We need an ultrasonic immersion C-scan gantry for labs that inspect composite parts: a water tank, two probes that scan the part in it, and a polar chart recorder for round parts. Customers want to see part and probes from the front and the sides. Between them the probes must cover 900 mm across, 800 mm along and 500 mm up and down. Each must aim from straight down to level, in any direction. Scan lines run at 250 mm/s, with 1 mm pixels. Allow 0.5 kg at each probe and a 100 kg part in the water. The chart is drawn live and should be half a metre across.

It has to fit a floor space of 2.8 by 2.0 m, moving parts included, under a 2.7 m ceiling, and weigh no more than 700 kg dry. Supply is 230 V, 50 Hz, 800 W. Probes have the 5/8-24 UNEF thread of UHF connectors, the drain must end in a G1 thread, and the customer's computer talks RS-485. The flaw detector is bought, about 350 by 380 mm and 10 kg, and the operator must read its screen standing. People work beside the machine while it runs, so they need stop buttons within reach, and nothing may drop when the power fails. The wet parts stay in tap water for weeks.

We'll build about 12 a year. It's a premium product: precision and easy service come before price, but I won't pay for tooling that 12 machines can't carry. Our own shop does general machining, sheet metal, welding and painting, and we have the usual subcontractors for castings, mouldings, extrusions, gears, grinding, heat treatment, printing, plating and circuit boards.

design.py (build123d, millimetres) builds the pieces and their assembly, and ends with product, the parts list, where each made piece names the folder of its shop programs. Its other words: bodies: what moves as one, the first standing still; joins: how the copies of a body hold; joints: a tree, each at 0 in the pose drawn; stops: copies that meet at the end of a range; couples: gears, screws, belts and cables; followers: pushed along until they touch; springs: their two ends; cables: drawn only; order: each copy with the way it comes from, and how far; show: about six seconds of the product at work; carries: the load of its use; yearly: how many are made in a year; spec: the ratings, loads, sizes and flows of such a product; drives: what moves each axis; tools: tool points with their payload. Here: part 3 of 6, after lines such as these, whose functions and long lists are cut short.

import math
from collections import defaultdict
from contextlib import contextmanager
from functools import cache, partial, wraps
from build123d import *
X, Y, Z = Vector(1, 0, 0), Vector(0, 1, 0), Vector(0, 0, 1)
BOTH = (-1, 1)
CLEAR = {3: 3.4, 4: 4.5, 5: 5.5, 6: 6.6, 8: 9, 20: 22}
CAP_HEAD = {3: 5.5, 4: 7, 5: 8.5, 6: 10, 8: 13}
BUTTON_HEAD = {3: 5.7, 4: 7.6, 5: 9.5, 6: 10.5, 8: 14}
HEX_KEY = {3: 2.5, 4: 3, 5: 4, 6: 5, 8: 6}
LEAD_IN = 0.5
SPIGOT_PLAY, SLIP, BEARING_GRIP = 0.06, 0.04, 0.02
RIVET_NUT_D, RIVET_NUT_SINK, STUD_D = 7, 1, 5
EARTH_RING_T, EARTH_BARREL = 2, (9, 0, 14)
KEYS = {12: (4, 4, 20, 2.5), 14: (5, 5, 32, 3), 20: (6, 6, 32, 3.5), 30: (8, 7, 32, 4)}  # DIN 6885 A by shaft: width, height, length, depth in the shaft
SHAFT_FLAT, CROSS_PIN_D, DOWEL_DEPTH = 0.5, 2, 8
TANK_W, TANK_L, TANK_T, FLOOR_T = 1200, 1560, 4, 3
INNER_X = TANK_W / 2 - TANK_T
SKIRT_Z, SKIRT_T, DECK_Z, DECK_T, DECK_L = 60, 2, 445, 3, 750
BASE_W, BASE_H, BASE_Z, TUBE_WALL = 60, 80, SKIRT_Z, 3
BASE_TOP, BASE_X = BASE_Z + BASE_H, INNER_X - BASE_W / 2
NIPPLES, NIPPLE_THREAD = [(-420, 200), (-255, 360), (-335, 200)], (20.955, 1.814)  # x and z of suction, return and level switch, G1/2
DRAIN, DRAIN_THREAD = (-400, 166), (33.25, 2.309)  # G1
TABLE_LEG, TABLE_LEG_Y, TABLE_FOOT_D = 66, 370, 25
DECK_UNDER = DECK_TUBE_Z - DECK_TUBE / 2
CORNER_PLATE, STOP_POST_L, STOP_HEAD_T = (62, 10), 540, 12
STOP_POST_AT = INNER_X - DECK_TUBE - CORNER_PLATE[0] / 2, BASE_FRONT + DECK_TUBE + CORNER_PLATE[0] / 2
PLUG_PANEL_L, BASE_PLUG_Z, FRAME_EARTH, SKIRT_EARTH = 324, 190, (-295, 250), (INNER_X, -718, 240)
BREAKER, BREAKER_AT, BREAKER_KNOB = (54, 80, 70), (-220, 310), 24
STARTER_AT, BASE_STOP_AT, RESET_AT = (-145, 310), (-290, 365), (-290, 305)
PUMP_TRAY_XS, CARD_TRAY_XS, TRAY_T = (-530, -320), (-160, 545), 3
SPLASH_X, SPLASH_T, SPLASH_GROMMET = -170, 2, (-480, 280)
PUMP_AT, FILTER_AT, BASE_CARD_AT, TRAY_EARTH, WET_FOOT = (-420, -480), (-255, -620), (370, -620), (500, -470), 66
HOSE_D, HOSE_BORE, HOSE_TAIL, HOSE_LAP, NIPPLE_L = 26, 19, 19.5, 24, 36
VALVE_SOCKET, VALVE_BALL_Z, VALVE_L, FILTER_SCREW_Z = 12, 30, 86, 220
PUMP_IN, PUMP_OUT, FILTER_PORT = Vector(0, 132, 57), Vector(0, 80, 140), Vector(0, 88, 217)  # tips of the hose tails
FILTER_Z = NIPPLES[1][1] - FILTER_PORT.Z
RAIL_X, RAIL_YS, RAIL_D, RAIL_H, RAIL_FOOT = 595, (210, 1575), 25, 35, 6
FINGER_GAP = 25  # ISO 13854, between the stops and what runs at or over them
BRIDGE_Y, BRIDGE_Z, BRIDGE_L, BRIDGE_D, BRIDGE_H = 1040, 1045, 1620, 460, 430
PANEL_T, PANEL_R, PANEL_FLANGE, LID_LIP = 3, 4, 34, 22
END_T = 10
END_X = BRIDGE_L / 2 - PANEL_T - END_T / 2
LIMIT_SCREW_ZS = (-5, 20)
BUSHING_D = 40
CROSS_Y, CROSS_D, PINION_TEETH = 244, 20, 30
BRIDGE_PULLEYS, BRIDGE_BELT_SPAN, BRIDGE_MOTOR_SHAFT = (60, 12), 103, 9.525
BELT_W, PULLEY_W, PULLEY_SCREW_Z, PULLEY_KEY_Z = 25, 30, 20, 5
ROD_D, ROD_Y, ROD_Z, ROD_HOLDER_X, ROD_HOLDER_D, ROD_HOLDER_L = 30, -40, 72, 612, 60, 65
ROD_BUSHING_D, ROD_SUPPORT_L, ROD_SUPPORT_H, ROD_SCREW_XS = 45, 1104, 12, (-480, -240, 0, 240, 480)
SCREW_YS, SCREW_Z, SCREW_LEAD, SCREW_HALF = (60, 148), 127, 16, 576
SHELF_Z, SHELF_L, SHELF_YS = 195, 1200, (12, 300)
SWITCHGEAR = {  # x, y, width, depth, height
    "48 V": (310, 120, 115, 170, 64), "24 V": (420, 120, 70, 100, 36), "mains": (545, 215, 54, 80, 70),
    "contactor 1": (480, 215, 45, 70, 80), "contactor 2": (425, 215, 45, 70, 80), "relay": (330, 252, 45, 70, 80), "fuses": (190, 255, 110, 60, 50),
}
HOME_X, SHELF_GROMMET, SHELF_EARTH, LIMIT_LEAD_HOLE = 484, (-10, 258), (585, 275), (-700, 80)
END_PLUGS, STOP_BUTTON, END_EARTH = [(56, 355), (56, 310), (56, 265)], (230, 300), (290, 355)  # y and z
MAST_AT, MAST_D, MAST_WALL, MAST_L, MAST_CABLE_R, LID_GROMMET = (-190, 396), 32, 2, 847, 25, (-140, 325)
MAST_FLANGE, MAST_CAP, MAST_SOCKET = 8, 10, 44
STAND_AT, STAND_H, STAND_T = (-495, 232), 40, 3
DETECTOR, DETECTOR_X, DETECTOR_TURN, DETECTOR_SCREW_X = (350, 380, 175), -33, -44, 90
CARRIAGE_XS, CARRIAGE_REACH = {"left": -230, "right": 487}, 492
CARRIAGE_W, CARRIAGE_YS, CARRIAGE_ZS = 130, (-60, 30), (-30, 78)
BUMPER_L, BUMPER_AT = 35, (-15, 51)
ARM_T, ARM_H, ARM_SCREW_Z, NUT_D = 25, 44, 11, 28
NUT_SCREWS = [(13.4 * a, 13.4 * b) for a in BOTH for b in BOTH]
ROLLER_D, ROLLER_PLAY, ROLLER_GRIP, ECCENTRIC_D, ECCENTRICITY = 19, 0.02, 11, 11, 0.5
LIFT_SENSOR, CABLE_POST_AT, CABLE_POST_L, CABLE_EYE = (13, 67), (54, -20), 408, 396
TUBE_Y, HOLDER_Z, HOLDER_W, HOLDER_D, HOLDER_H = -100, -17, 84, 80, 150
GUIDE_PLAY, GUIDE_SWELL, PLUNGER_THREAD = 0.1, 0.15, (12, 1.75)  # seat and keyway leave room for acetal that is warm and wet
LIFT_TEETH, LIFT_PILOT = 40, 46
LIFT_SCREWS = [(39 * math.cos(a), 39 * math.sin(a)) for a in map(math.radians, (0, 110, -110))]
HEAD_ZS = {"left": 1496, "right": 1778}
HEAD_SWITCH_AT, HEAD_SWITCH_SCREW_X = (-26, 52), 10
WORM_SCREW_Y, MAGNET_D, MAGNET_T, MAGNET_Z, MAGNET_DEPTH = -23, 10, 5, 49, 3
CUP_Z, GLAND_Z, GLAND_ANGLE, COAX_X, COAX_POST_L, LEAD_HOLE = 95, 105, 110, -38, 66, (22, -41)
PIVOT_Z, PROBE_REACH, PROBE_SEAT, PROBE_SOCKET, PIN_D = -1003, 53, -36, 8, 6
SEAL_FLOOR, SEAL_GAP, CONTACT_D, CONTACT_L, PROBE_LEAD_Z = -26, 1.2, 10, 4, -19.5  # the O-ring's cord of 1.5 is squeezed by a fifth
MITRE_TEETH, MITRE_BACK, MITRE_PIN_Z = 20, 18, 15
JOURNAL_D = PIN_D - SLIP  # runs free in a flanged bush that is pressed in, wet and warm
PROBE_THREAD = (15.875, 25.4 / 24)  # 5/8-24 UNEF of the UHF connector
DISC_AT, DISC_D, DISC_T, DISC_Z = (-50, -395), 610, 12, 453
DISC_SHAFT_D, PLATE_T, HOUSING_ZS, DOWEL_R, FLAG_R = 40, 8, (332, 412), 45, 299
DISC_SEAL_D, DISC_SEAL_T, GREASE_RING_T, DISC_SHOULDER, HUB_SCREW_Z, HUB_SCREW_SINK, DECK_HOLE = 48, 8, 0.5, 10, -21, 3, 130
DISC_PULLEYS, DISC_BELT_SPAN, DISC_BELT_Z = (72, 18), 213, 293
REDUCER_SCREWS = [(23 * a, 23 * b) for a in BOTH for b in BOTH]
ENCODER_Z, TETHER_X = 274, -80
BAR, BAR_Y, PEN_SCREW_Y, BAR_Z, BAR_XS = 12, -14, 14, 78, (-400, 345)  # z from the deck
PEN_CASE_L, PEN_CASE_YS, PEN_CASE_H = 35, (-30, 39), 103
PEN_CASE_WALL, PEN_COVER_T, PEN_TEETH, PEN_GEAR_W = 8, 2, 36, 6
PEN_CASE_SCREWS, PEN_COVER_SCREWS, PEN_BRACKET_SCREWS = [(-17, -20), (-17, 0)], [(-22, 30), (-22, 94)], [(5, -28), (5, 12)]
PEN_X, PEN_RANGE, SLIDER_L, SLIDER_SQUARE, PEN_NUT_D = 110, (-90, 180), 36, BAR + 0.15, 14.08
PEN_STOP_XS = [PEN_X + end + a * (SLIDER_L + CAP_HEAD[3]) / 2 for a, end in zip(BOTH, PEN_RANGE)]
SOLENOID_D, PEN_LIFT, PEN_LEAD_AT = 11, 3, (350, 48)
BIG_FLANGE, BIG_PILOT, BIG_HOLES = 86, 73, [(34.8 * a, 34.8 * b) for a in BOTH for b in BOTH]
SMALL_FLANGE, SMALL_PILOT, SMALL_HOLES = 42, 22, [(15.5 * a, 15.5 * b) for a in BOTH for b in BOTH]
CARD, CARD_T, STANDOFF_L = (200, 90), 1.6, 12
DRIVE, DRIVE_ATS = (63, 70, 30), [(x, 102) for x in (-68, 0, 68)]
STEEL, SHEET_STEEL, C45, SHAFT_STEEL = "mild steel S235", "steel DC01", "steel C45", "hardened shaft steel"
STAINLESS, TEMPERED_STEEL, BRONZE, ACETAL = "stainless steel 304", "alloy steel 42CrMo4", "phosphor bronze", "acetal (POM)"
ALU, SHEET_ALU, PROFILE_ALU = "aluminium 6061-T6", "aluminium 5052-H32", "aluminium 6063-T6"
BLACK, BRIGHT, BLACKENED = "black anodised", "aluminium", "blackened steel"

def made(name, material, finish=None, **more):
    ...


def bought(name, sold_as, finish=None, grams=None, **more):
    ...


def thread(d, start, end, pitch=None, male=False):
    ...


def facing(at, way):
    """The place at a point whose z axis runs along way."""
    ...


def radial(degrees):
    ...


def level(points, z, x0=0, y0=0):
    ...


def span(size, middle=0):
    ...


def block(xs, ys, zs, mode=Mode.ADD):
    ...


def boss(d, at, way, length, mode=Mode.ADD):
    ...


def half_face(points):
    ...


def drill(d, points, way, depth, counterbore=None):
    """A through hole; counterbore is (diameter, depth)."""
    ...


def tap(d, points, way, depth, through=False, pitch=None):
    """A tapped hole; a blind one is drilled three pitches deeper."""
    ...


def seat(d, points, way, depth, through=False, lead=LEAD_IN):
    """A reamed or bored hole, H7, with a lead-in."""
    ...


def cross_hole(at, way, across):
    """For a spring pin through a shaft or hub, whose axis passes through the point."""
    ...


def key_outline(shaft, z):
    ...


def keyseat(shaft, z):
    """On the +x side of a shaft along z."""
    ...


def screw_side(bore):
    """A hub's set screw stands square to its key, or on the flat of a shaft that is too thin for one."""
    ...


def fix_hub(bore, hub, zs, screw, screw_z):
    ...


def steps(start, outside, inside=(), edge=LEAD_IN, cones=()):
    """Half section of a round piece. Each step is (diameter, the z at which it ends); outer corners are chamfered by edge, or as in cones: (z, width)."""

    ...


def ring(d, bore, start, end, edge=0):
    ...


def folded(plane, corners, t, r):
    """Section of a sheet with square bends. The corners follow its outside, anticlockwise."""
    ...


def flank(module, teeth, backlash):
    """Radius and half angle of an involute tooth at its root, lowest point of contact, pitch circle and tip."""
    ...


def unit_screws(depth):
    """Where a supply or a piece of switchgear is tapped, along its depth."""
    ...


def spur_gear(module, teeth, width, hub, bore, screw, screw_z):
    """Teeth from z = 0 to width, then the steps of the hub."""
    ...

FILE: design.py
@made("Pen gear case", ALU, BLACK)
def make_pen_gear_case():
    motor_z = BAR_Z - PEN_TEETH
    with BuildPart() as case:
        block((-PEN_CASE_L, 0), PEN_CASE_YS, (0, PEN_CASE_H))
        with BuildSketch(Plane.YZ.offset(-PEN_CASE_L)):
            with Locations((PEN_SCREW_Y, BAR_Z - PEN_TEETH / 2)):
                RectangleRounded(42, 42 + PEN_TEETH, 7)
        extrude(amount=PEN_CASE_L - PEN_CASE_WALL, mode=Mode.SUBTRACT)
        seat(8, [(0, PEN_SCREW_Y, BAR_Z)], -X, PEN_CASE_WALL, through=True, lead=0.3)
        seat(SMALL_PILOT, [(0, PEN_SCREW_Y, motor_z)], -X, PEN_CASE_WALL, through=True)
        tap(3, [(0, PEN_SCREW_Y + y, motor_z + z) for y, z in SMALL_HOLES], -X, PEN_CASE_WALL, through=True)
        drill(CLEAR[5], [(-PEN_CASE_L, BAR_Y, BAR_Z)], X, PEN_CASE_L, counterbore=(9.5, PEN_CASE_L - 10))
        tap(3, [(-PEN_CASE_L, y, z) for y, z in PEN_COVER_SCREWS], X, 7)
        tap(4, level(PEN_CASE_SCREWS, 0), Z, 9)
        drill(6, [(-18, PEN_CASE_YS[1], z) for z in (motor_z, BAR_Z)], -Y, 4)  # for the gears' set screws
    return case.part


@made("Pen case cover", SHEET_ALU, BLACK)
def make_pen_case_cover():
    with BuildPart() as cover:
        block((-PEN_COVER_T, 0), PEN_CASE_YS, (1, PEN_CASE_H))
        fillet(cover.edges().filter_by(Axis.X), 2)
        drill(CLEAR[3], [(0, y, z) for y, z in PEN_COVER_SCREWS], -X, PEN_COVER_T)
    return cover.part


@made("Pen gear", "brass C360", "brass")
def make_pen_gear():
    return spur_gear(1, PEN_TEETH, PEN_GEAR_W, [(14, 13)], 5, 3, 9)


@made("Pen bar", C45, BLACKENED)
def make_pen_bar():
    with BuildPart() as bar:
        block(BAR_XS, span(BAR), span(BAR))
        for x, way in zip(BAR_XS, (X, -X)):
            tap(5, [(x, 0, 0)], way, 12)
        tap(3, [(x, -BAR / 2, 0) for x in PEN_STOP_XS], Y, 7)
    return bar.part


@made("Bar bracket", ALU, BLACK)
def make_bar_bracket():
    with BuildPart() as bracket:
        with BuildSketch(Plane.YZ) as outline:
            Polygon((-40, 0), (24, 0), (24, BAR_Z + 10), (-24, BAR_Z + 10), (-24, 40), (-40, 16), align=None)
            fillet(outline.vertices().filter_by(lambda v: v.Y > 0), 7)
        extrude(amount=10)
        seat(8, [(0, PEN_SCREW_Y, BAR_Z)], X, 10, through=True, lead=0.3)
        drill(CLEAR[5], [(0, BAR_Y, BAR_Z)], X, 10)
        tap(4, level(PEN_BRACKET_SCREWS, 0), Z, 9)
    return bracket.part


@made("Pen slider", ACETAL, "black plastic")
def make_pen_slider():
    with BuildPart() as slider:
        block(span(SLIDER_L), span(48), (-16, 10))
        block(span(SLIDER_L), span(SLIDER_SQUARE, BAR_Y), span(SLIDER_SQUARE), Mode.SUBTRACT)
        drill(BAR, [(SLIDER_L / 2, BAR_Y, 0)], -X, SLIDER_L)  # pilot for the broach
        seat(14, [(SLIDER_L / 2, PEN_SCREW_Y, 0)], -X, SLIDER_L, through=True)
        seat(SOLENOID_D, [(0, 0, 10)], -Z, 26, through=True)
        tap(4, [(SLIDER_L / 2, 0, -8)], -X, 15, through=True)
        tap(4, [(0, PEN_SCREW_Y, -16)], Z, 10, through=True)
    return slider.part


# ---------------------------------------------------------------- Standard parts


def hexagon(across, z0, z1, mode=Mode.ADD):
    with BuildSketch(Plane.XY.offset(z0)) as flats:
        RegularPolygon(across / 2, 6, major_radius=False)
    extrude(flats.sketch, z1 - z0, mode=mode)


def shank(d, length):
    return [(0, -length), (0.4 * d, -length), (d / 2, 0.1 * d - length), (d / 2, 0)]


def make_cap_screw(d, length):
    r = CAP_HEAD[d] / 2
    with BuildPart() as screw:
        revolve(half_face([*shank(d, length), (r, 0), (r, 0.9 * d), (r - 0.1 * d, d), (0, d)]))
        hexagon(HEX_KEY[d], 0.45 * d, d, Mode.SUBTRACT)
    return screw.part


def make_button_screw(d, length):
    r, h = BUTTON_HEAD[d] / 2, 0.55 * d
    with BuildPart() as screw:
        revolve(half_face([*shank(d, length), (r, 0), (r, 0.15 * h), (0.9 * r, 0.4 * h), (0.7 * r, 0.75 * h), (0.42 * r, h), (0, h)]))
        hexagon(0.62 * d, 0.4 * h, h, Mode.SUBTRACT)
    return screw.part


def make_set_screw(d, length):
    with BuildPart() as screw:
        revolve(half_face([*shank(d, length), (0, 0)]))
        hexagon(d / 2, -0.4 * min(d, length), 0, Mode.SUBTRACT)
    return screw.part


@cache
def screw_of(kind, d, length):
    standard, build = {"Cap": ("ISO4762", make_cap_screw), "Button": ("ISO7380", make_button_screw), "Set": ("ISO4026", make_set_screw)}[kind]
    return bought(f"{kind} screw M{d}x{length}", f"{standard} M{d}x{length}", "stainless steel", material=STAINLESS)(partial(build, d, length))


def nut(d, across, h):
    with BuildPart() as part:
        hexagon(across, 0, h)
        revolve(half_face([(d / 2, 0), (across / 2, 0), (across / 2 + h / 2, h / 2), (across / 2, h), (d / 2, h)]), mode=Mode.INTERSECT)
    return part.part


def round_part(section):
    with BuildPart() as part:
        revolve(section)
    return part.part


def insert_nut(d, across, h, overall):
    with BuildPart() as part:
        add(nut(d, across, h))
        revolve(ring(0.93 * across, d, h, overall))
    return part.part


@bought("Nut M5", "ISO7040 M5")
def make_small_nut():
    return insert_nut(5, 8, 4.7, 6.2)


@bought("Roller nut", "ISO4032 M8")
def make_roller_nut():
    return nut(8, 13, 6.8)


@bought("Roller washer", "ISO7089 M8")
def make_roller_washer():
    return round_part(ring(16, 8.4, 0, 1.6))


@bought("Table nut", "ISO4032 M8", "stainless steel", material=STAINLESS)
def make_table_nut():
    return nut(8, 13, 6.8)


@bought("Sensor nut", "ISO4035 M8x1")
def make_sensor_nut():
    return nut(8, 13, 4)


@bought("Rivet nut", "countersunk blind rivet nut M5, grip 3", "zinc steel", 2, set=True, threads=[thread(5, (0, 0, -4), (0, 0, -10))])
def make_rivet_nut():  # as set
    r, head = RIVET_NUT_D / 2, RIVET_NUT_D / 2 + RIVET_NUT_SINK
    outside = [(r, -10), (r, -4), (head, -4), (head, -TUBE_WALL), (r, -TUBE_WALL), (r, -RIVET_NUT_SINK), (head, 0)]
    return round_part(half_face([*outside, (2.7, 0), (2.7, -4), (2.5, -4), (2.5, -10)]))


@bought("Foot nut", "ISO4035 M20")
def make_foot_nut():
    return nut(20, 30, 10)


@bought("Connector nut", "panel nut M16x1", "steel", 4, threads=[thread(16, (0, 0, 0), (0, 0, 4), 1)])
def make_connector_nut():
    return nut(16, 21, 4)


@bought("Button nut", "panel nut M22x1", "black plastic", 4, threads=[thread(22, (0, 0, 0), (0, 0, 6), 1)])
def make_button_nut():
    return nut(22, 28, 6)


@bought("Earth stud", "STUD M5x12")
def make_earth_stud():  # self-clinching
    return round_part(steps(0, [(STUD_D, 12)], edge=0))


@bought("Earth terminal", "protective earth ring terminal M5 with toothed lock washer", "brass", 2, material="brass C260")
def make_earth_terminal():
    x, _, z = EARTH_BARREL
    with BuildPart() as terminal:
        revolve(ring(10, 5.3, 0, EARTH_RING_T))
        block((4, x), span(3), (1, EARTH_RING_T))
        boss(4, (x, 0, 1), Z, z - 1)
    return terminal.part


@bought("Post stud", "ROD M8x25")
def make_post_stud():
    return round_part(steps(-25, [(8, 0)]))


@bought("Home magnet", f"MAGNET {MAGNET_D}x{MAGNET_T}")
def make_home_magnet():
    return round_part(steps(0, [(MAGNET_D, MAGNET_T)], edge=0.2))


@cache
def dowel_of(d, length):
    return bought(f"Dowel {d}x{length}", f"ISO2338 {d}x{length}", "stainless steel", material=STAINLESS)(lambda: round_part(steps(0, [(d, length)], edge=d / 12)))


@cache
def spring_pin_of(length):  # as fitted
    sold_as = f"spring pin ISO 8752 {CROSS_PIN_D}x{length} A2"
    return bought(f"Spring pin {CROSS_PIN_D}x{length}", sold_as, "stainless steel", length / 50, material=STAINLESS)(lambda: round_part(ring(CROSS_PIN_D + 0.04, 1.2, 0, length, 0.1)))


def parallel_key(shaft):
    with BuildPart() as key:
        extrude(key_outline(shaft, 0), KEYS[shaft][1])
    return key.part


@cache
def key_of(shaft):
    size = "x".join(map(str, KEYS[shaft][:3]))
    return bought(f"Parallel key {size}", f"parallel key DIN 6885 A {size}", "steel", material=C45)(partial(parallel_key, shaft))


@bought("Probe O-ring", "ORING 11x1.5", "black rubber", material="rubber EPDM")
def make_probe_o_ring():
    with BuildPart() as seal:
        Torus(6.25, 0.75)
    return seal.part


@bought("Guide plunger", "spring plunger M12 with acetal pin, 50 N as fitted", BLACKENED, 12, threads=[thread(PLUNGER_THREAD[0], (0, 0, 1.5), (0, 0, 23.5), PLUNGER_THREAD[1], male=True)])
def make_guide_plunger():  # its pin is pressed in 2 of its 3.5; it keeps the tube against the back of the bush, and takes up wear
    with BuildPart() as plunger:
        revolve(steps(0, [(6, 1.5), (PLUNGER_THREAD[0], 23.5)]))
        hexagon(6, 19.5, 23.5, Mode.SUBTRACT)
    return plunger.part


@bought("Rod washer", "large washer ISO 7093 for M8", "stainless steel", 6)
def make_rod_washer():
    return round_part(ring(24, 8.4, 0, 2))


@bought("Levelling foot", "levelling foot M20, 100 pad", "#6d675e paint", 900, material="steel", threads=[thread(20, (0, 0, 80), (0, 0, 17), male=True)])
def make_levelling_foot():
    return round_part(half_face([(0, 0), (50, 0), (50, 12), (44, 16), (10, 17), (10, 80), (0, 80)]))


@bought("Table foot", "stainless levelling foot M8, 25 pad", "stainless steel", 45, material=STAINLESS, threads=[thread(8, (0, 0, 40), (0, 0, 10), male=True)])
def make_table_foot():
    return round_part(steps(0, [(TABLE_FOOT_D, 10), (8, 40)], edge=1))


@bought("Rail buffer", "rubber buffer 20x25 with M6 stud", "black rubber", 10, threads=[thread(6, (0, 0, 0), (0, 0, -10), male=True)])
def make_rail_buffer():
    return round_part(steps(-10, [(6, 0), (19, FINGER_GAP)]))


@bought("Carriage buffer", "rubber buffer 30x35 with M6 stud", "black rubber", 40, threads=[thread(6, (0, 0, 0), (0, 0, -10), male=True)])
def make_carriage_buffer():
    return round_part(steps(-10, [(6, 0), (30, BUMPER_L)]))


@bought("Rod buffer", "rubber buffer ring 29x50x25", "black rubber", 38, material="rubber")
def make_rod_buffer():
    return round_part(ring(50, ROD_D - 1, 0, ROD_HOLDER_X - ROD_HOLDER_D / 2 - CARRIAGE_REACH - CARRIAGE_W / 2, 1))


@bought("Vent plug", "snap-in blanking plug 16", "white plastic", 2, material="LDPE")
def make_vent_plug():
    return round_part(steps(-8, [(16.7, -TUBE_WALL), (15.9, 0), (24, 4)], [(14.3, 2), (0, 4)]))


@bought("Deck cap", "snap-in blanking plug 45", "white plastic", 15, material="LDPE")
def make_deck_cap():
    return round_part(steps(-10, [(46, -DECK_T), (44.8, 0), (56, 16)], [(42, 13), (0, 16)], 1.5))


def grommet(hole, sheet):
    return round_part(steps(-2, [(hole + 3, 0), (hole, sheet), (hole + 6, sheet + 3)], [(hole - 8, sheet + 3)]))


@bought("Grommet", "rubber grommet for a 40 hole, 32 bore", "black rubber", 8, material="rubber")
def make_grommet():
    return grommet(40, PANEL_T)


@bought("Wall grommet", "rubber grommet for a 40 hole in 2 mm sheet, 32 bore", "black rubber", 7, material="rubber")
def make_wall_grommet():
    return grommet(40, SPLASH_T)


@bought("Deck grommet", "rubber grommet for a 130 hole, 122 bore", "black rubber", 22, material="rubber")
def make_deck_grommet():  # its rim keeps water on the deck out of the dry bay
    return grommet(DECK_HOLE, DECK_T)


@bought("Lead sleeve", "flanged rubber grommet sleeve 6x3.2x8", "black rubber", 0.3, material="rubber EPDM")
def make_lead_sleeve():
    return round_part(steps(-8, [(5.95, 0), (8, 1)], [(3.2, 1)], 0.2))


@bought("Probe lead seal", "flanged rubber grommet sleeve 4x1.8x6", "black rubber", 0.1, material="rubber EPDM")
def make_probe_lead_seal():  # potted round the lead
    return round_part(steps(-6, [(3.95, 0), (6, 1)], [(1.8, 1)], 0.2))


@bought("Hose clip", "worm drive hose clip 20 to 32", "stainless steel", 15, material=STAINLESS)
def make_hose_clip():
    with BuildPart() as clip:
        revolve(ring(HOSE_D + 1.4, HOSE_D, -4.5, 4.5))
        boss(8, (HOSE_D / 2 + 4.2, -9, 0), Y, 20)
    return clip.part


@bought("Standoff", "STANDOFF M3x12")
def make_standoff():
    return round_part(ring(4.2, 3, 0, STANDOFF_L))


@bought("Cable gland", "GLAND M12", "black plastic")
def make_cable_gland():
    with BuildPart() as gland:
        revolve(steps(-8, [(12, 5.5), (16.7, 22)], edge=1))
        hexagon(15, 0, 3.5)
        Hole(3.5)
    return gland.part

# ---------------------------------------------------------------- Bearings, screws, belts and gears


def bearing(name, sold_as, bore, d, width, grams=None):
    """The inner and the outer ring of a rolling bearing."""
    race = bore + 0.32 * (d - bore)
    inner = bought(f"{name} inner ring", sold_as, "steel", grams and 0.4 * grams)(lambda: round_part(ring(race, bore, 0, width)))
    outer = bought(f"{name} outer ring", sold_as, "steel", grams and 0.6 * grams)(lambda: round_part(ring(d, race + 0.1, 0, width, 0.3)))
    return inner, outer


CROSS_BEARING = bearing("Cross shaft bearing", "BEARING 6004", 20, 42, 12)
FIXED_BEARING = bearing("Fixed bearing", "angular contact ball bearing 7001", 12, 28, 8, 22)
FLOATING_BEARING = bearing("Floating bearing", "BEARING 6001", 12, 28, 8)
SWIVEL_BEARING = bearing("Swivel bearing", "BEARING 6805", 25, 37, 7)
WORM_BEARING = bearing("Worm bearing", "BEARING 625", 5, 16, 5)
DISC_BEARING = bearing("Disc bearing", "tapered roller bearing 32008", 40, 68, 19, 270)
CAM_FOLLOWER = "sealed needle bearing cam follower KRE19 with eccentric collar"


@bought("Disc seal", "radial shaft seal DIN 3760 48x68x8", "black rubber", 22, material="rubber NBR")
def make_disc_seal():
    lip = DISC_SEAL_D / 2 - 0.2
    return round_part(half_face([(34.05, 0), (34.05, DISC_SEAL_T), (25, DISC_SEAL_T), (25, 5), (lip, 2), (25, 1), (26.5, 1), (26.5, 6), (32, 6), (32, 0)]))


@bought("Grease ring", "sheet steel grease retaining ring for 32008", "zinc steel", 7)
def make_grease_ring():
    return round_part(steps(0, [(48, 0.1), (67, GREASE_RING_T)], [(DISC_SHAFT_D + 0.1, GREASE_RING_T)], 0))


@bought("Roller stud", CAM_FOLLOWER, "steel", 20, threads=[thread(8, (0, 0, -10), (0, 0, -20), male=True)])
def make_roller_stud():
    with BuildPart() as stud:
        revolve(steps(-20, [(8, 0), (15, 0.5), (11, 11.6), (15, 12)], edge=0))
        boss(ECCENTRIC_D - BEARING_GRIP, (ECCENTRICITY, 0, 0), -Z, 9)
    return stud.part


@bought("Roller", CAM_FOLLOWER, "steel", 12)
def make_roller():
    return round_part(ring(ROLLER_D, 11.04, 0.55, 11.55, 0.3))


def open_bushing(d, shaft, length, mouth):
    """Open toward -y; mouth: half the gap's width 24 from the axis."""
    with BuildPart() as bushing:
        revolve(ring(d, shaft + 0.04, *span(length), LEAD_IN))
        with BuildSketch():
            Polygon((-3, 0), (-mouth, -24), (mouth, -24), (3, 0), align=None)
        extrude(amount=length / 2, both=True, mode=Mode.SUBTRACT)
    return bushing.part


@bought("Rail bushing", "open linear ball bushing 25x40x58 with wipers", "steel", 200)
def make_rail_bushing():
    return open_bushing(BUSHING_D, RAIL_D, 58, 15)


@bought("Rod bushing", "open linear ball bushing 30x45x64 with wipers", "steel", 210)
def make_rod_bushing():
    return open_bushing(ROD_BUSHING_D, ROD_D, 64, 11)


@bought("Thrust washer", "polymer thrust washer 6x14x1", "#d9d4b8 plastic", 0.2, material=ACETAL)
def make_thrust_washer():
    return round_part(ring(14, 6.2, 0, 0.95))


@bought("Spring arbor", "polymer spacer sleeve 6.1x9.5x12", "#d9d4b8 plastic", 0.7, material=ACETAL)
def make_spring_arbor():  # it centres the tilt spring, clear of the mitre's teeth
    return round_part(ring(9.5, PIN_D + 0.1, 0, 12, 0.2))


@bought("Flanged bush", "polymer flanged plain bearing 6x8x6", "#d9d4b8 plastic", 0.3, material=ACETAL)
def make_flanged_bush():
    return round_part(steps(-5, [(8.04, 0), (12, 0.9)], [(PIN_D + 0.05, 0.9)], 0.2))


def slotted_nut(d, outside, h):
    with BuildPart() as part:
        revolve(ring(outside, d, 0, h, LEAD_IN))
        revolve(ring(outside, d + 0.45 * (outside - d), 0, 1), mode=Mode.SUBTRACT)
        with PolarLocations(outside / 2, 4):
            Box(4, 4, 2 * h, mode=Mode.SUBTRACT)
    return part.part


@bought("Screw lock nut", "self-locking shaft nut M12x1, size KM1", "steel", 7, threads=[thread(12, (0, 0, 0), (0, 0, 4), 1)])
def make_screw_lock_nut():
    return slotted_nut(12, 22, 4)


@bought("Disc lock nut", "self-locking shaft nut M40x1.5, size KM8", "steel", 85, threads=[thread(40, (0, 0, 0), (0, 0, 9), 1.5)])
def make_disc_lock_nut():
    return slotted_nut(40, 58, 9)


BALL_SCREW = "rolled ball screw 16x16 with flanged nut and machined ends"
LEAD_SCREW = "lead screw Tr8x2 with bronze nut and machined ends"


@bought("Ball screw", BALL_SCREW, BLACKENED, 1700, threads=[thread(12, (0, 0, SCREW_HALF + 23), (0, 0, SCREW_HALF + 14), 1, male=True)])
def make_ball_screw():
    return round_part(steps(-SCREW_HALF - 11, [(12 + BEARING_GRIP / 2, -SCREW_HALF - 2), (16, SCREW_HALF), (12, SCREW_HALF + 23), (10, SCREW_HALF + 43)]))


@bought("Ball nut", BALL_SCREW, BLACKENED, 220)
def make_ball_nut():
    with BuildPart() as part:
        revolve(steps(-47, [(NUT_D - 0.04, 0), (48, 10)], [(16.06, 10)]))
        block(span(48), span(40), (-47, 10), Mode.INTERSECT)
        drill(CLEAR[5], level(NUT_SCREWS, 0), Z, 10)
    return part.part


@bought("Bellows coupling", "bellows coupling 10/10 with clamp hubs", "aluminium", 50)
def make_bellows_coupling():
    return round_part(steps(-17, [(30, -7), (22, -4), (27, -1.5), (22, 1.5), (27, 4), (22, 7), (30, 17)], [(10, 17)]))


@bought("Cross shaft coupling", "rigid clamp coupling 20/20, 42 x 65", BLACKENED, 500)
def make_cross_coupling():
    return round_part(ring(42, CROSS_D - SLIP, *span(65), LEAD_IN))


@bought("Pen screw", LEAD_SCREW, BLACKENED, 240)
def make_pen_screw():
    left, right = BAR_XS
    with BuildPart() as screw:
        revolve(steps(left - 22, [(5, left - 9), (JOURNAL_D, left + 1), (8, right - 2.5), (JOURNAL_D, right + 8)], edge=0.3))
        block((2.5 - SHAFT_FLAT, 5), span(5), (left - 22, left - 13), Mode.SUBTRACT)
    return screw.part


@bought("Pen nut", LEAD_SCREW, "bronze", 18)
def make_pen_nut():
    return round_part(ring(PEN_NUT_D, 8.06, -10, 10, LEAD_IN))


def pulley_radius(teeth):
    """Over the tips of a T5 pulley."""
    return teeth * 5 / (2 * math.pi) - 0.42


def pulley(teeth, bore, hub, screw):
    """A pulley that is smaller than its hub has a flange opposite, and guides the belt."""
    r, half = pulley_radius(teeth), PULLEY_W / 2
    groove = [(r, -1.4), (r - 1.25, -0.85), (r - 1.25, 0.85), (r, 1.4)]
    outline = [radial(360 * k / teeth + math.degrees(across / r)) * radius for k in range(teeth) for radius, across in groove]
    flange = [(hub, -half)] if hub > 2 * r else []
    with BuildPart() as wheel:
        revolve(steps(-half - len(flange), [*flange, (bore + 4, half), (hub, half + 10)], [(bore, half + 10)], 0.3))
        extrude(Pos(0, 0, -half) * Face(Wire.make_polygon(outline), [Wire.make_circle(bore / 2 + 1)]), PULLEY_W, Z)
        fix_hub(bore, hub, (-half - 1, half + 10), screw, PULLEY_SCREW_Z)
    return wheel.part


def pulley_of(name, teeth, bore, hub, screw, grams):
    tapped = thread(screw, *(screw_side(bore) * d / 2 + Z * PULLEY_SCREW_Z for d in (hub, bore)))
    sold_as = f"timing pulley T5, {teeth} teeth, bore {bore}" + (" with keyway" if bore in KEYS else "")
    return bought(name, sold_as, "aluminium", grams, threads=[tapped])(partial(pulley, teeth, bore, hub, screw))


make_cross_pulley = pulley_of("Cross shaft pulley", BRIDGE_PULLEYS[0], CROSS_D, 40, 8, 560)
make_bridge_motor_pulley = pulley_of("Bridge motor pulley", BRIDGE_PULLEYS[1], BRIDGE_MOTOR_SHAFT, 23, 5, 25)
make_disc_pulley = pulley_of("Disc pulley", DISC_PULLEYS[0], 30, 50, 8, 780)
make_reducer_pulley = pulley_of("Reducer pulley", DISC_PULLEYS[1], 14, 32, 6, 55)


def belt(pulleys, distance):  # toothed; only its back is drawn
    big, small = map(pulley_radius, pulleys)
    wrap = math.degrees(math.acos((big - small) / distance))
    with BuildPart() as loop:
        with BuildSketch():
            for back, mode in ((1, Mode.ADD), (0, Mode.SUBTRACT)):
                with BuildLine():
                    first = CenterArc((0, 0), big + back, wrap, 360 - 2 * wrap)
                    second = CenterArc((distance, 0), small + back, -wrap, 2 * wrap)
                    Line(first @ 1, second @ 0)
                    Line(second @ 1, first @ 0)
                make_face(mode=mode)
        extrude(amount=BELT_W / 2, both=True)
    return loop.part


@bought("Bridge belt", "timing belt 25 T5 400", "black rubber", 24, material="rubber")
def make_bridge_belt():
    return belt(BRIDGE_PULLEYS, BRIDGE_BELT_SPAN)


@bought("Disc belt", "timing belt 25 T5 660", "black rubber", 40, material="rubber")
def make_disc_belt():
    return belt(DISC_PULLEYS, DISC_BELT_SPAN)


@bought("Mitre gear", "stainless mitre gear, module 1, 20 teeth, bore 6, with pin hub", "stainless steel", 10, material=STAINLESS)
def make_mitre_gear():
    """The apex of its pitch cone is the origin."""
    r, virtual = MITRE_TEETH / 2, MITRE_TEETH * math.sqrt(2)
    outward, toe = (X - Z).normalized(), 0.7
    side = [Vector(r, radius * math.sin(half), r) + outward * (radius * math.cos(half) - virtual / 2) for radius, half in flank(1, virtual, 0.03)]
    side[0] -= outward * 0.3
    heel = side + [Vector(p.X, -p.Y, p.Z) for p in side[::-1]]
    root = Vector(r, 0, r) - outward * 1.25
    with BuildPart() as gear:
        revolve(half_face([(PIN_D / 2, 0.68 * root.Z), (0.68 * root.X, 0.68 * root.Z), (1.02 * root.X, 1.02 * root.Z), (6.5, 12.5), (6.5, MITRE_BACK), (PIN_D / 2, MITRE_BACK)]))
        with PolarLocations(0, MITRE_TEETH):
            add(Solid.make_loft([Wire.make_polygon([p * size for p in heel]) for size in (1, toe)], ruled=True))
        cross_hole(Z * MITRE_PIN_Z, X, 13)
    return gear.part


# ---------------------------------------------------------------- Motors: the flange face is z = 0, and the shaft points to -z


def motor_case(flange, flange_t, pilot, screw, screw_points, body, shaft):
    """body: the steps behind the square flange. The rotor runs in the first of them."""
    d, end = body[0]
    with BuildPart() as case:
        with BuildSketch():
            RectangleRounded(flange, flange, flange / 8)
        extrude(amount=flange_t)
        revolve(steps(-2, [(pilot - SPIGOT_PLAY, 0), *body]))
        revolve(steps(-2, [(shaft + 0.06, flange_t), (0.55 * d + 1, end - 8), (shaft + 0.06, end - 2)], edge=0), mode=Mode.SUBTRACT)
        drill(CLEAR[screw], level(screw_points, 0), Z, flange_t)
    return case.part


def motor_rotor(flange_t, body, shaft, reach):
    d, end = body[0]
    with BuildPart() as rotor:
        revolve(steps(-reach, [(shaft, flange_t + 0.1), (0.55 * d, end - 8.1), (shaft, end - 3)], edge=0.3))
        block((shaft / 2 - SHAFT_FLAT, shaft), span(shaft), (-reach, -4), Mode.SUBTRACT)
    return rotor.part


def motor_of(name, sold_as, finish, grams, big, body, shaft, reach):
    face = (BIG_FLANGE, 10, BIG_PILOT, 5, BIG_HOLES) if big else (SMALL_FLANGE, 4, SMALL_PILOT, 3, SMALL_HOLES)
    case = bought(f"{name} stator", sold_as, finish, 0.75 * grams)(partial(motor_case, *face, body, shaft))
    rotor = bought(f"{name} rotor", sold_as, "steel", 0.25 * grams)(partial(motor_rotor, face[1], body, shaft, reach))
    return case, rotor


BRIDGE_MOTOR = motor_of("Bridge motor", "DC servo motor 48 V 100 W, 0.45 Nm, with 4:1 planetary gearhead, NEMA 34 flange, and 500-line encoder", "black paint", 2700, True, [(80, 150), (56, 172)], BRIDGE_MOTOR_SHAFT, 37)
CARRIAGE_MOTOR = motor_of("Carriage motor", "DC servo motor 48 V 100 W, 0.45 Nm, with 500-line encoder", "black paint", 2000, True, [(78, 100), (56, 122)], 10, 25)
SMALL_MOTOR = motor_of("Small stepper", "round stepper motor 37 x 45, square flange with four 3.4 through holes, 0.2 Nm, 48 V 1 A", "#d8dbd0 paint", 280, False, [(37, 45)], 5, 20)
TILT_MOTOR = motor_of("Tilt motor", "stepper motor with 50:1 planetary gearbox and index encoder, 1 Nm, 48 V 0.4 A", "steel", 320, False, [(36, 56), (30, 68)], PIN_D, 13.5)

LIFT_MOTOR = "stepper motor 0.3 Nm, 48 V 1.2 A, with 32:1 planetary gearbox and 24 V spring-applied brake"


@bought("Lift motor case", LIFT_MOTOR, "#1c1826 paint", 1150)
def make_lift_motor_case():
    with BuildPart() as case:
        revolve(steps(-3, [(LIFT_PILOT - SPIGOT_PLAY, 0), (90, 8), (58, 70), (54, 82), (64, 108)], [(12.06, 8), (37, 50), (0, 108)], 1))
        drill(CLEAR[5], level(LIFT_SCREWS, 0), Z, 8)
    return case.part


@bought("Lift motor adapter", LIFT_MOTOR, "aluminium", 50)
def make_lift_motor_adapter():
    return round_part(ring(70, 54, 70, 82, 1))


@bought("Lift brake", LIFT_MOTOR, "#e4e2dc paint", 300)
def make_lift_brake():
    return round_part(steps(108, [(62, 140)], edge=4))


@bought("Lift motor output", LIFT_MOTOR, "steel", 300)
def make_lift_motor_output():
    with BuildPart() as output:
        revolve(steps(-46, [(12, 8.1), (36, 49.9)]))
        keyseat(12, -33)
    return output.part


DISC_MOTOR = "DC motor 48 V 90 W with 30:1 worm reducer, 6 Nm"


@bought("Disc motor case", DISC_MOTOR, "grey paint", 3000, threads=[thread(6, (x, y, 0), (x, y, -10)) for x, y in REDUCER_SCREWS])
def make_disc_motor_case():
    with BuildPart() as case:
        block(span(80), (-40, 57), (-63, 0))
        fillet(case.edges().filter_by(Axis.Z), 10)
        boss(60, (30, 27, -33), X, 150)
        revolve(steps(-63, [(14.06, -50), (51, -20)], edge=0), mode=Mode.SUBTRACT)
        tap(6, level(REDUCER_SCREWS, 0), -Z, 10)
    return case.part


@bought("Disc motor output", DISC_MOTOR, "steel", 400)
def make_disc_motor_output():
    with BuildPart() as output:
        revolve(steps(-116, [(14, -49.9), (50, -20.1)]))
        keyseat(14, DISC_BELT_Z + PULLEY_KEY_Z - DECK_UNDER + PLATE_T)
    return output.part


DISC_ENCODER = "hollow shaft encoder 5 V, 2500 lines, bore 15, with clamp ring and tether"


@bought("Disc encoder case", DISC_ENCODER, "black plastic", 160)
def make_disc_encoder_case():
    with BuildPart() as case:
        block((TETHER_X - 8, -20), span(16), (-1.5, 0))
        revolve(steps(-24, [(58, 0)], [(22.06, -18), (44, -12), (22.06, 0)]))
        drill(CLEAR[5], [(TETHER_X, 0, 0)], -Z, 1.5)
    return case.part


@bought("Disc encoder rotor", DISC_ENCODER, "steel", 40)
def make_disc_encoder_rotor():
    return round_part(steps(-24, [(22, -17.9), (42, -12.1), (22, 1)], [(15, 1)]))


# ---------------------------------------------------------------- Sensors, plugs, switchgear and instruments


@bought("Home sensor", "inductive proximity sensor M8x70, range 6 mm on all metals, 24 V", "steel", 25, threads=[thread(8, (0, 0, 2), (0, 0, 62), 1, male=True)])
def make_home_sensor():
    return round_part(steps(0, [(8, 62), (6.5, 70)]))


@bought("Index sensor", "inductive proximity sensor M8x50, range 4 mm, 24 V", "steel", 18, threads=[thread(8, (0, 0, 2), (0, 0, 50), 1, male=True)])
def make_index_sensor():
    return round_part(steps(0, [(8, 50)]))


@bought("Bridge limit switch", "inductive limit sensor 60x25x24, range 8 mm, 24 V", "white plastic", 60)
def make_bridge_limit_switch():  # passes 3 over the trip dogs without touching them
    with BuildPart() as switch:
        block((-24, 0), span(25), (-26, 34))
        fillet(switch.edges().filter_by(Axis.Z), 3)
        drill(CLEAR[4], [(0, 0, z) for z in LIMIT_SCREW_ZS], -X, 24)
    return switch.part


@bought("Swivel home switch", "magnetic home sensor 36x28x14, 24 V", "white plastic", 20)
def make_swivel_home_switch():
    with BuildPart() as switch:
        block(span(36), span(28), (0, 14))
        fillet(switch.edges().filter_by(Axis.Z), 2)
        drill(CLEAR[3], [(a * HEAD_SWITCH_SCREW_X, 0, 14) for a in BOTH], -Z, 14, counterbore=(6.5, 10))
    return switch.part


@bought("Probe", "ultrasonic immersion transducer 5 MHz, 5/8-24 UHF thread", "stainless steel", 45, material=STAINLESS, threads=[thread(PROBE_THREAD[0], (0, 0, PROBE_SEAT), (0, 0, PROBE_SEAT + 6), PROBE_THREAD[1], male=True)])
def make_probe():  # its UHF socket has the female centre contact
    nose = SEAL_FLOOR - SEAL_GAP
    return round_part(steps(-PROBE_REACH, [(16, PROBE_SEAT - 7), (19, PROBE_SEAT), (PROBE_THREAD[0], PROBE_SEAT + 6), (14.4, nose)], [(0, PROBE_SEAT), (4, nose)], 0.3))


@bought("Probe contact", "UHF plug insert: knurled brass shell for the screen, PTFE insulator, 4 mm pin with solder cup", "brass", 3, material="brass C360")
def make_probe_contact():  # soldered to the lead before it is pressed in; the probe turns on its pin
    back = SEAL_FLOOR + CONTACT_L
    return round_part(steps(PROBE_SEAT + 1, [(4, SEAL_FLOOR - 1), (CONTACT_D + 0.08, back), (2, back + 3)], edge=0.3))


PEN_HEAD = "chart recorder pen with sprung fibre tip in a tubular solenoid 24 V 3 W, lifted by its spring"


@bought("Pen solenoid", PEN_HEAD, BLACKENED, 14)
def make_pen_solenoid():
    return round_part(steps(-16, [(SOLENOID_D - SLIP, 10), (13, 12)], [(5.06, -10), (8.5, PEN_LIFT), (5.06, 12)], 0.3))


@bought("Stylus", PEN_HEAD, "#2a1c20 plastic", 8)
def make_stylus():  # pulled down, its tip stands on a chart 0.2 thick, which is taped to the disc
    return round_part(steps(DISC_Z + DISC_T + 0.2 - DECK_Z - BAR_Z, [(1.5, -22), (5, -10), (8, 0), (5, 12.5), (8, 46)], edge=0.3))


@bought("Coax post", "BNC bulkhead connector 50 ohm with plug and bend relief", "chrome", 45, threads=[thread(10, (0, 0, 0), (0, 0, -12), 1, male=True)])
def make_coax_post():
    return round_part(steps(-12, [(10, 0), (15, 18), (10, COAX_POST_L)]))


def connector(length):
    return round_part(steps(-16, [(16, 0), (25, 4), (21, 10), (25, 24), (21, length)]))


def connector_of(name, sold_as, finish="#3a3638 plastic", grams=45, length=30):
    """No plug fits a socket of another kind."""
    return bought(name, sold_as, finish, grams, threads=[thread(16, (0, 0, 0), (0, 0, -16), 1, male=True)])(partial(connector, length))


make_deck_connector = connector_of("Deck connector", "keyed circular connector M16 with plug and cord grip, 8 poles", "chrome", 70, 60)
make_mains_outlet = connector_of("Mains outlet", "keyed circular connector M16, shrouded, with female contacts, male plug and cord grip, 2 poles and earth, 250 V 10 A")
make_mains_connector = connector_of("Mains connector", "keyed circular connector M16, shrouded, with male contacts, female plug and cord grip, 2 poles and earth, 250 V 10 A")
make_power_connector = connector_of("Power connector", "keyed circular connector M16 with plug and cord grip, 4 poles, 60 V 10 A")
make_control_connector = connector_of("Control connector", "keyed circular connector M16 with plug and cord grip, 12 poles")
make_bus_connector = connector_of("Bus connector", "keyed circular connector M16 with plug and cord grip, 6 poles")
make_mains_inlet = connector_of("Mains inlet", "mains inlet socket M16, shrouded, with plug and cord grip, 230 V 10 A", "black plastic")
LOOP_CONNECTORS = (make_power_connector, make_control_connector)
BUTTON_THREAD = [thread(22, (0, 0, 0), (0, 0, -12), 1, male=True)]


@bought("Stop button", "latching emergency stop button 22 mm, pull to release, two break contacts, 24 V", "red plastic", 60, threads=BUTTON_THREAD)
def make_stop_button():
    return round_part(steps(-45, [(20, -12), (22, 0), (30, 10), (18, 18), (40, 32)], edge=2))


@bought("Reset button", "push button 22 mm, 24 V", "blue plastic", 40, threads=BUTTON_THREAD)
def make_reset_button():
    return round_part(steps(-45, [(20, -12), (22, 0), (30, 10), (22, 12)], edge=1))


def switchgear(w, depth, h, knob):
    with BuildPart() as unit:
        block(span(w), span(depth), (0, h))
        for a in BOTH:
            block(span(w), span(28, a * depth / 2), (h - 14, h), Mode.SUBTRACT)  # terminal ledges
        tap(4, [(0, y, 0) for y in unit_screws(depth)], Z, 9)
        if knob:
            boss(knob, (0, 0, 0), -Z, 6)
            block(span(6), span(knob - 2), (-18, -6))
    return unit.part


def switchgear_of(size, name, sold_as, finish, grams, knob=0):
    tapped = [thread(4, (0, y, 0), (0, y, 9)) for y in unit_screws(size[1])]
    return bought(name, sold_as, finish, grams, threads=tapped)(partial(switchgear, *size, knob))


POWER_UNITS = {key: switchgear_of(SWITCHGEAR[key][2:], *facts) for key, facts in {
    "48 V": ("Motor supply", "enclosed power supply 230 V to 48 V 600 W, fused, with braking clamp", "aluminium", 1500),
    "24 V": ("Control supply", "enclosed power supply 230 V to 24 V 60 W, fused", "aluminium", 300),
    "mains": ("Mains filter", "mains filter 230 V 10 A with fused terminals", "aluminium", 350),
    "contactor 1": ("Drive contactor", "three-pole contactor 25 A DC with mirror contact, coil 24 V", "grey plastic", 350),
    "relay": ("Safety relay", "two-channel safety relay 24 V with monitored reset and contacts delayed 0.5 s", "yellow plastic", 250),
    "fuses": ("Fuse block", "fuse terminal block 60 V, 12 ways", "grey plastic", 200),
}.items()}
POWER_UNITS["contactor 2"] = POWER_UNITS["contactor 1"]
make_mains_breaker = switchgear_of(BREAKER, "Mains breaker", "mains switch and circuit breaker 230 V 10 A, 30 mA, for a panel, with covered terminals", "grey plastic", 350, BREAKER_KNOB)
make_pump_starter = switchgear_of(BREAKER, "Pump starter", "starter switch 230 V with 0.3 A overload trip and 24 V relay, for a panel, with covered terminals", "grey plastic", 300, BREAKER_KNOB)
make_stepper_drive = switchgear_of(DRIVE, "Stepper drive", "microstepping chopper driver module 48 V, set from 0.3 to 4 A, short-circuit proof", "black paint", 130)
make_servo_drive = switchgear_of(DRIVE, "Servo drive", "DC position amplifier module 48 V, 5 A, 10 A peak, with encoder input, short-circuit proof", "black paint", 130)

FLAW_DETECTOR = "ultrasonic flaw detector 0.5 to 20 MHz, 230 V 40 W"
DETECTOR_FRONT = -DETECTOR[1] / 2
KNOBS = [*((x, z) for x in (50, 88, 126) for z in (140, 104)), (50, 68), (88, 68), *((x, 26) for x in (-120, -80, -40, 0, 50, 88))]


@bought("Detector case", FLAW_DETECTOR, "#55565a paint", 8200, threads=[thread(5, (a * DETECTOR_SCREW_X, 0, 0), (a * DETECTOR_SCREW_X, 0, 10)) for a in BOTH])
def make_detector_case():
    w, depth, h = DETECTOR
    front = DETECTOR_FRONT + 30
    with BuildPart() as case:
        with BuildSketch(Plane.YZ) as side:
            Polygon((front, 0), (depth / 2, 0), (depth / 2, h - 22), (10, h - 8), (0, h + 28), (front + 25, h + 34), (front + 25, h - 4), (front, h - 4), align=None)
            fillet(side.vertices().filter_by(lambda v: v.X > front + 25), 10)
        extrude(amount=w / 2 - 10, both=True)
        with Locations(*[(a * (w / 2 - 10), 110, z) for a in BOTH for z in (84, 94, 104)]):
            Box(6, 80, 5, mode=Mode.SUBTRACT)  # vents
        tap(5, [(a * DETECTOR_SCREW_X, 0, 0) for a in BOTH], Z, 10)
    return case.part


@bought("Detector bezel", FLAW_DETECTOR, "#231d24 plastic", 900)
def make_detector_bezel():
    w, _, h = DETECTOR
    with BuildPart() as bezel:
        with BuildSketch():
            with Locations((0, h / 2)):
                RectangleRounded(w, h - 1, 20)
        extrude(amount=15, both=True)
        with BuildSketch():
            with Locations((0, h / 2)):
                RectangleRounded(w - 24, h - 22, 10)
        extrude(amount=15, mode=Mode.SUBTRACT)
    return bezel.part


@bought("Detector screen", FLAW_DETECTOR, "#b4b6ac plastic", 500)
def make_detector_screen():
    with BuildPart() as screen:
        with BuildSketch():
            RectangleRounded(138, 112, 8)
        extrude(amount=12)
        with BuildSketch(Plane.XY.offset(6)):
            RectangleRounded(112, 88, 6)
        extrude(amount=6, mode=Mode.SUBTRACT)
    return screen.part


@bought("Detector knob", FLAW_DETECTOR, "#b9b0b2 plastic", 8)
def make_detector_knob():
    return round_part(steps(0, [(20, 5), (14, 18)], edge=1))


@bought("Detector dial", FLAW_DETECTOR, "white plastic", 20)
def make_detector_dial():
    return round_part(steps(0, [(36, 8), (26, 24)], edge=1.5))


@bought("Detector handle", FLAW_DETECTOR, "#231d24 plastic", 300)
def make_detector_handle():
    x = DETECTOR[0] / 2 + 2
    with BuildPart() as handle:
        extrude(folded(Plane.XZ, [(x, 0), (x, 150), (-x, 150), (-x, 0)], 12, 6), 9, both=True)
        for a in BOTH:
            boss(36, (a * x, 0, 0), X * -a, 12)
    return handle.part


# ---------------------------------------------------------------- Water system


@bought("Water pump", "magnet drive circulating pump 230 V 45 W, 19 mm hose tails", "black plastic", 2400)
def make_water_pump():  # its passages, and the filter's, aren't drawn
    with BuildPart() as pump:
        block(span(2 * WET_FOOT + 20), span(70), (0, 5))
        block(span(50), span(70), (4, 24))
        boss(88, (0, -70, 57), Y, 130)
        boss(100, (0, 60, 57), Y, 40)
        boss(HOSE_TAIL, PUMP_IN, -Y, 32)
        boss(HOSE_TAIL, PUMP_OUT, -Z, 40)
        drill(CLEAR[5], [(a * WET_FOOT, 0, 0) for a in BOTH], Z, 5)
    return pump.part


@bought("Water filter", "cartridge water filter 20 um with wall bracket, 19 mm hose tails", "#31559a plastic", 1300)
def make_water_filter():  # hangs by its head; the bowl unscrews downward
    wall = SPLASH_X - FILTER_AT[0]
    with BuildPart() as bowl:
        revolve(steps(4, [(100, 190), (112, 240)], edge=3))
        block((50, wall), span(40), span(30, FILTER_SCREW_Z))
        block((wall - 5, wall), span(2 * WET_FOOT + 20), span(30, FILTER_SCREW_Z))
        for way in (-X, Y):
            boss(HOSE_TAIL, way * FILTER_PORT.Y + Z * FILTER_PORT.Z, -way, 38)
        drill(CLEAR[5], [(wall, a * WET_FOOT, FILTER_SCREW_Z) for a in BOTH], -X, 5)
    return bowl.part


def hose(name, length, grams):
    return bought(name, f"EPDM water hose 19x26, {length} long", "black rubber", grams, material="rubber EPDM", tube=HOSE_D)


def straight_hose(tail_y):
    """From a tail that points at the tank to its valve."""
    return round_part(ring(HOSE_D, HOSE_BORE, -HOSE_LAP, HOSE_LAP - NIPPLE_L + VALVE_SOCKET - VALVE_L - tail_y))


@hose("Suction hose", 286, 90)
def make_suction_hose():
    return straight_hose(PUMP_AT[1] + PUMP_IN.Y)


@hose("Return hose", 470, 145)
def make_return_hose():
    return straight_hose(FILTER_AT[1] + FILTER_PORT.Y)


@hose("Delivery hose", 356, 110)
def make_delivery_hose():  # from the pump's outlet to the filter
    r, y = FILTER_PORT.Z - PUMP_OUT.Z, FILTER_AT[1] - PUMP_AT[1] - PUMP_OUT.Y
    with BuildPart() as part:
        with BuildLine():
            Line((0, 0, -HOSE_LAP), (0, 0, 0))
            TangentArc((0, 0, 0), (0, -r, r), tangent=Z)
            Line((0, -r, r), (0, y + r, r))
            TangentArc((0, y + r, r), (r, y, r), tangent=-Y)
            Line((r, y, r), (r + HOSE_LAP, y, r))
        with BuildSketch(Plane.XY.offset(-HOSE_LAP)):
            Circle(HOSE_D / 2)
            Circle(HOSE_BORE / 2, mode=Mode.SUBTRACT)
        sweep()
    return part.part


TANK_VALVE = "stainless ball valve G1/2 with 19 mm hose tail"
NIPPLE_SOCKET = [thread(NIPPLE_THREAD[0], (0, 0, 0), (0, 0, VALVE_SOCKET), NIPPLE_THREAD[1])]


@bought("Tank valve body", TANK_VALVE, "stainless steel", 200, material=STAINLESS, threads=NIPPLE_SOCKET)
def make_tank_valve_body():
    with BuildPart() as body:
        hexagon(27, 0, 54)
        boss(32, (0, 0, VALVE_BALL_Z - 14), Z, 28)
        boss(16, (0, 0, VALVE_BALL_Z), X, 26)
        boss(HOSE_TAIL, (0, 0, VALVE_L), -Z, 33)
        revolve(steps(0, [(NIPPLE_THREAD[0], VALVE_SOCKET), (14, VALVE_L)], edge=0), mode=Mode.SUBTRACT)
        boss(8.06, (0, 0, VALVE_BALL_Z), X, 26, Mode.SUBTRACT)
        with Locations((0, 0, VALVE_BALL_Z)):
            Sphere(12.03, mode=Mode.SUBTRACT)
    return body.part


@bought("Tank valve ball", TANK_VALVE, "stainless steel", 60, material=STAINLESS)
def make_tank_valve_ball():  # open
    with BuildPart() as ball:
        with Locations((0, 0, VALVE_BALL_Z)):
            Sphere(12)
        boss(8, (0, 0, VALVE_BALL_Z), X, 29)
        block((27, 30), span(14), (VALVE_BALL_Z - 8, VALVE_BALL_Z + 70))
        boss(14, (0, 0, 0), Z, VALVE_L, Mode.SUBTRACT)
    return ball.part


@bought("Level switch", "pressure switch G1/2, closes at 20 mbar, 24 V", "stainless steel", 150, material=STAINLESS, threads=NIPPLE_SOCKET)
def make_level_switch():  # lets the pump run once the water stands over the return
    with BuildPart() as switch:
        hexagon(27, 0, 18)
        revolve(steps(18, [(50, 40), (30, 60)], edge=2))
        boss(NIPPLE_THREAD[0], (0, 0, 0), Z, VALVE_SOCKET, Mode.SUBTRACT)
    return switch.part


DRAIN_VALVE = "stainless ball valve G1"


@bought("Drain valve body", DRAIN_VALVE, "stainless steel", 480, material=STAINLESS, threads=[thread(DRAIN_THREAD[0], (0, 0, mouth), (0, 0, floor), DRAIN_THREAD[1]) for mouth, floor in ((0, 16), (80, 64))])
def make_drain_valve_body():
    with BuildPart() as body:
        hexagon(41, 0, 80)
        boss(50, (0, 0, 20), Z, 40)
        boss(22, (0, 0, 40), X, 36)
        revolve(steps(0, [(DRAIN_THREAD[0], 16), (22, 64), (DRAIN_THREAD[0], 80)], edge=0), mode=Mode.SUBTRACT)
        boss(10.06, (0, 0, 40), X, 36, Mode.SUBTRACT)
        with Locations((0, 0, 40)):
            Sphere(19.03, mode=Mode.SUBTRACT)
    return body.part


@bought("Drain valve ball", DRAIN_VALVE, "stainless steel", 170, material=STAINLESS)
def make_drain_valve_ball():
    with BuildPart() as ball:
        with Locations((0, 0, 40)):
            Sphere(19)
        boss(10, (0, 0, 40), X, 40)
        block((37, 41), (-100, 10), span(18, 40))
        boss(22, (0, -20, 40), Y, 40, Mode.SUBTRACT)
    return ball.part


# ---------------------------------------------------------------- Assembly, in the order of the work
# Set screws, studs, and all screws of bridge, carriages, heads and drives go in with medium threadlocker.

places, bodies, joins, orders = defaultdict(list), defaultdict(list), [], [[]]
joints, stops, couples, followers, springs, drives, tools = [], [], [], [], [], [], []
WORLD, BRIDGE, RECORDER = Location(), Pos(0, BRIDGE_Y, BRIDGE_Z), Pos(*DISC_AT, DECK_Z)
SHELF, LID, TRAY = BRIDGE * Pos(0, 0, SHELF_Z), BRIDGE * Pos(0, 0, BRIDGE_H), Pos(0, 0, BASE_TOP)
STAND, MAST, SLIDER = LID * Pos(*STAND_AT, STAND_H), LID * Pos(*MAST_AT), RECORDER * Pos(PEN_X, 0, BAR_Z)
INSTRUMENT = STAND * Pos(DETECTOR_X, 0, STAND_T) * Rot(0, 0, DETECTOR_TURN)
CARRIAGES = {side: BRIDGE * Pos(x, ROD_Y, ROD_Z) for side, x in CARRIAGE_XS.items()}
HOLDERS = {side: at * Pos(0, TUBE_Y, HOLDER_Z) for side, at in CARRIAGES.items()}
POSTS = {side: at * Pos(a * CABLE_POST_AT[0], CABLE_POST_AT[1], CARRIAGE_ZS[1]) for a, (side, at) in zip(BOTH, CARRIAGES.items())}
HEADS = {side: Pos(at.position.X, at.position.Y, HEAD_ZS[side]) for side, at in HOLDERS.items()}
BREAKER_PLACE, STARTER_PLACE = (facing((INNER_X, *at), -X) for at in (BREAKER_AT, STARTER_AT))
BRIDGE_BUTTONS = [BRIDGE * facing((a * (END_X + END_T / 2), *STOP_BUTTON), X * a) for a in BOTH]
BASE_BUTTONS = [facing((INNER_X + SKIRT_T, *at), X) for at in (BASE_STOP_AT, RESET_AT)]
NIPPLE_PLACES = [facing((x, VALVE_SOCKET - NIPPLE_L, z), -Y) for x, z in NIPPLES]
TANK_VALVES = dict(zip(("suction valve", "return valve"), NIPPLE_PLACES))
EARTHS = {
    "frame": facing((INNER_X, *FRAME_EARTH), -X), "skirt": facing(SKIRT_EARTH, -X), "tray": TRAY * Pos(*TRAY_EARTH, TRAY_T),
    "shelf": SHELF * Pos(*SHELF_EARTH, PANEL_T), "housing": BRIDGE * facing((END_X - END_T / 2, *END_EARTH), -X),
}
PUMP, BOWL = TRAY * Pos(*PUMP_AT, TRAY_T), Pos(*FILTER_AT, FILTER_Z)
STOP_POSTS, STOP_POST_TOP = [Pos(a * STOP_POST_AT[0], STOP_POST_AT[1], DECK_Z) for a in BOTH], MAST_FLANGE + STOP_POST_L + STOP_HEAD_T


def step(copies, way, travel):
    """way: the side that the copies come from, a list of moves outward from their place, or the words of the step."""
    words = way if isinstance(way, dict) else {"path": way} if isinstance(way, list) else {"from": way, "travel": travel}
    orders[-1].append({"put": copies, **words})


def copy_of(make, body, place):
    places[make.name].append(place)
    bodies[body].append(f"{make.name}-{len(places[make.name])}")
    return bodies[body][-1]


def put(make, body, place, way=Z, travel=100, **held):
    """One copy. held: a kind of join, and the copy or copies that it is made with."""
    name = copy_of(make, body, place)
    step([name], way, travel)
    joins.extend([name, other, kind] for kind, others in held.items() for other in ([others] if isinstance(others, str) else others))
    return name


def put_each(make, body, spots, way=Z, travel=100, **held):
    names = [copy_of(make, body, place) for place in spots]
    step(names, way, travel)
    joins.extend([name, other, kind] for kind, other in held.items() for name in names)
    return names


def put_unit(makes, on, place, way=Z, travel=100, turn=0):
    """The parts of one bought unit, each on its body. turn: how far the second, its shaft, is turned."""
    names = [copy_of(make, body, place * Rot(0, 0, turn * (k == 1))) for k, (make, body) in enumerate(zip(makes, on))]
    step(names, way, travel)
    return names


def put_bearing(rings, on, place, way, shaft=None, housing=None, travel=60):
    names = put_unit(rings, on, place, way, travel)
    joins.extend([name, other, "press"] for name, other in zip(names, (shaft, housing)) if other)
    return names


def screws(kind, d, length, body, frame, points, way, then=()):
    """Screws whose heads bear at the points and look along way, both in that frame. then: their further way out."""
    spots = [frame * facing(at, way) for at in points]
    out = Plane(spots[0]).z_dir
    return put_each(screw_of(kind, d, length), body, spots, [out * (length + 5), *then] if then else out, length + 30)


def set_screw(d, length, body, frame, z, shaft, way=X, flat=0):
    screws("Set", d, length, body, frame, [way * (shaft / 2 - flat + length) + Z * z], way)


def put_key(shaft, body, frame, z):
    put(key_of(shaft), body, frame * Pos(0, 0, z), Plane(frame).x_dir, 10)


def dowels(d, length, body, host, frame, points, way, sunk):
    """Pressed so far into their host at the points, and standing out along way."""
    spots = [frame * facing(Vector(at) - way * sunk, way) for at in points]
    return put_each(dowel_of(d, length), body, spots, Plane(spots[0]).z_dir, length + 10, press=host)


def cross_pin(length, body, hosts, frame, at, way):
    """A spring pin with its middle at the point."""
    place = frame * facing(at - way * length / 2, way)
    return put(spring_pin_of(length), body, place, Plane(place).z_dir, 40, press=hosts)


def rivet_nuts(body, wall, frame, points, way):
    spots = [frame * facing(at, way) for at in points]
    put_each(make_rivet_nut, body, spots, Plane(spots[0]).z_dir, 30, stake=wall)


def earth_stud(body, sheet, t, place, *then):
    way = Plane(place).z_dir
    put(make_earth_stud, body, place * Pos(0, 0, -t), -way, 30, press=sheet)
    put(make_earth_terminal, body, place, [way * 60, *then])
    put(make_small_nut, body, place * Pos(0, 0, EARTH_RING_T), [way * 60, *then])


@contextmanager
def aside(name, way, travel=100):
    orders.append([])
    yield
    inner = orders.pop()
    orders[-1].append({"group": name, "steps": inner})
    step([f"@{name}"], way, travel)

def joint(name, kind, on, at, axis, limits=None, moves=None, **more):
    joints.append({"name": name, "type": kind, "on": on, "moves": moves or name, "at": at.position, "axis": axis, **({"range": limits} if limits else {}), **more})


def couple(follows, drive, between, ratio=None, **more):
    couples.append({"follows": follows, "drive": drive, "between": between, **({"ratio": ratio} if ratio else {}), **more})


def end_stops(name, limits, pairs):
    stops.extend({"joint": name, "at": at, "between": pair} for at, pair in zip(limits, pairs))


SIDE_WALLS = {a: Location(Plane((a * TANK_W / 2, TANK_L / 2, 0), Y * -a, X * -a)) for a in BOTH}
FRONT_WALL = Location(Plane((0, 0, 0), -X, Y))
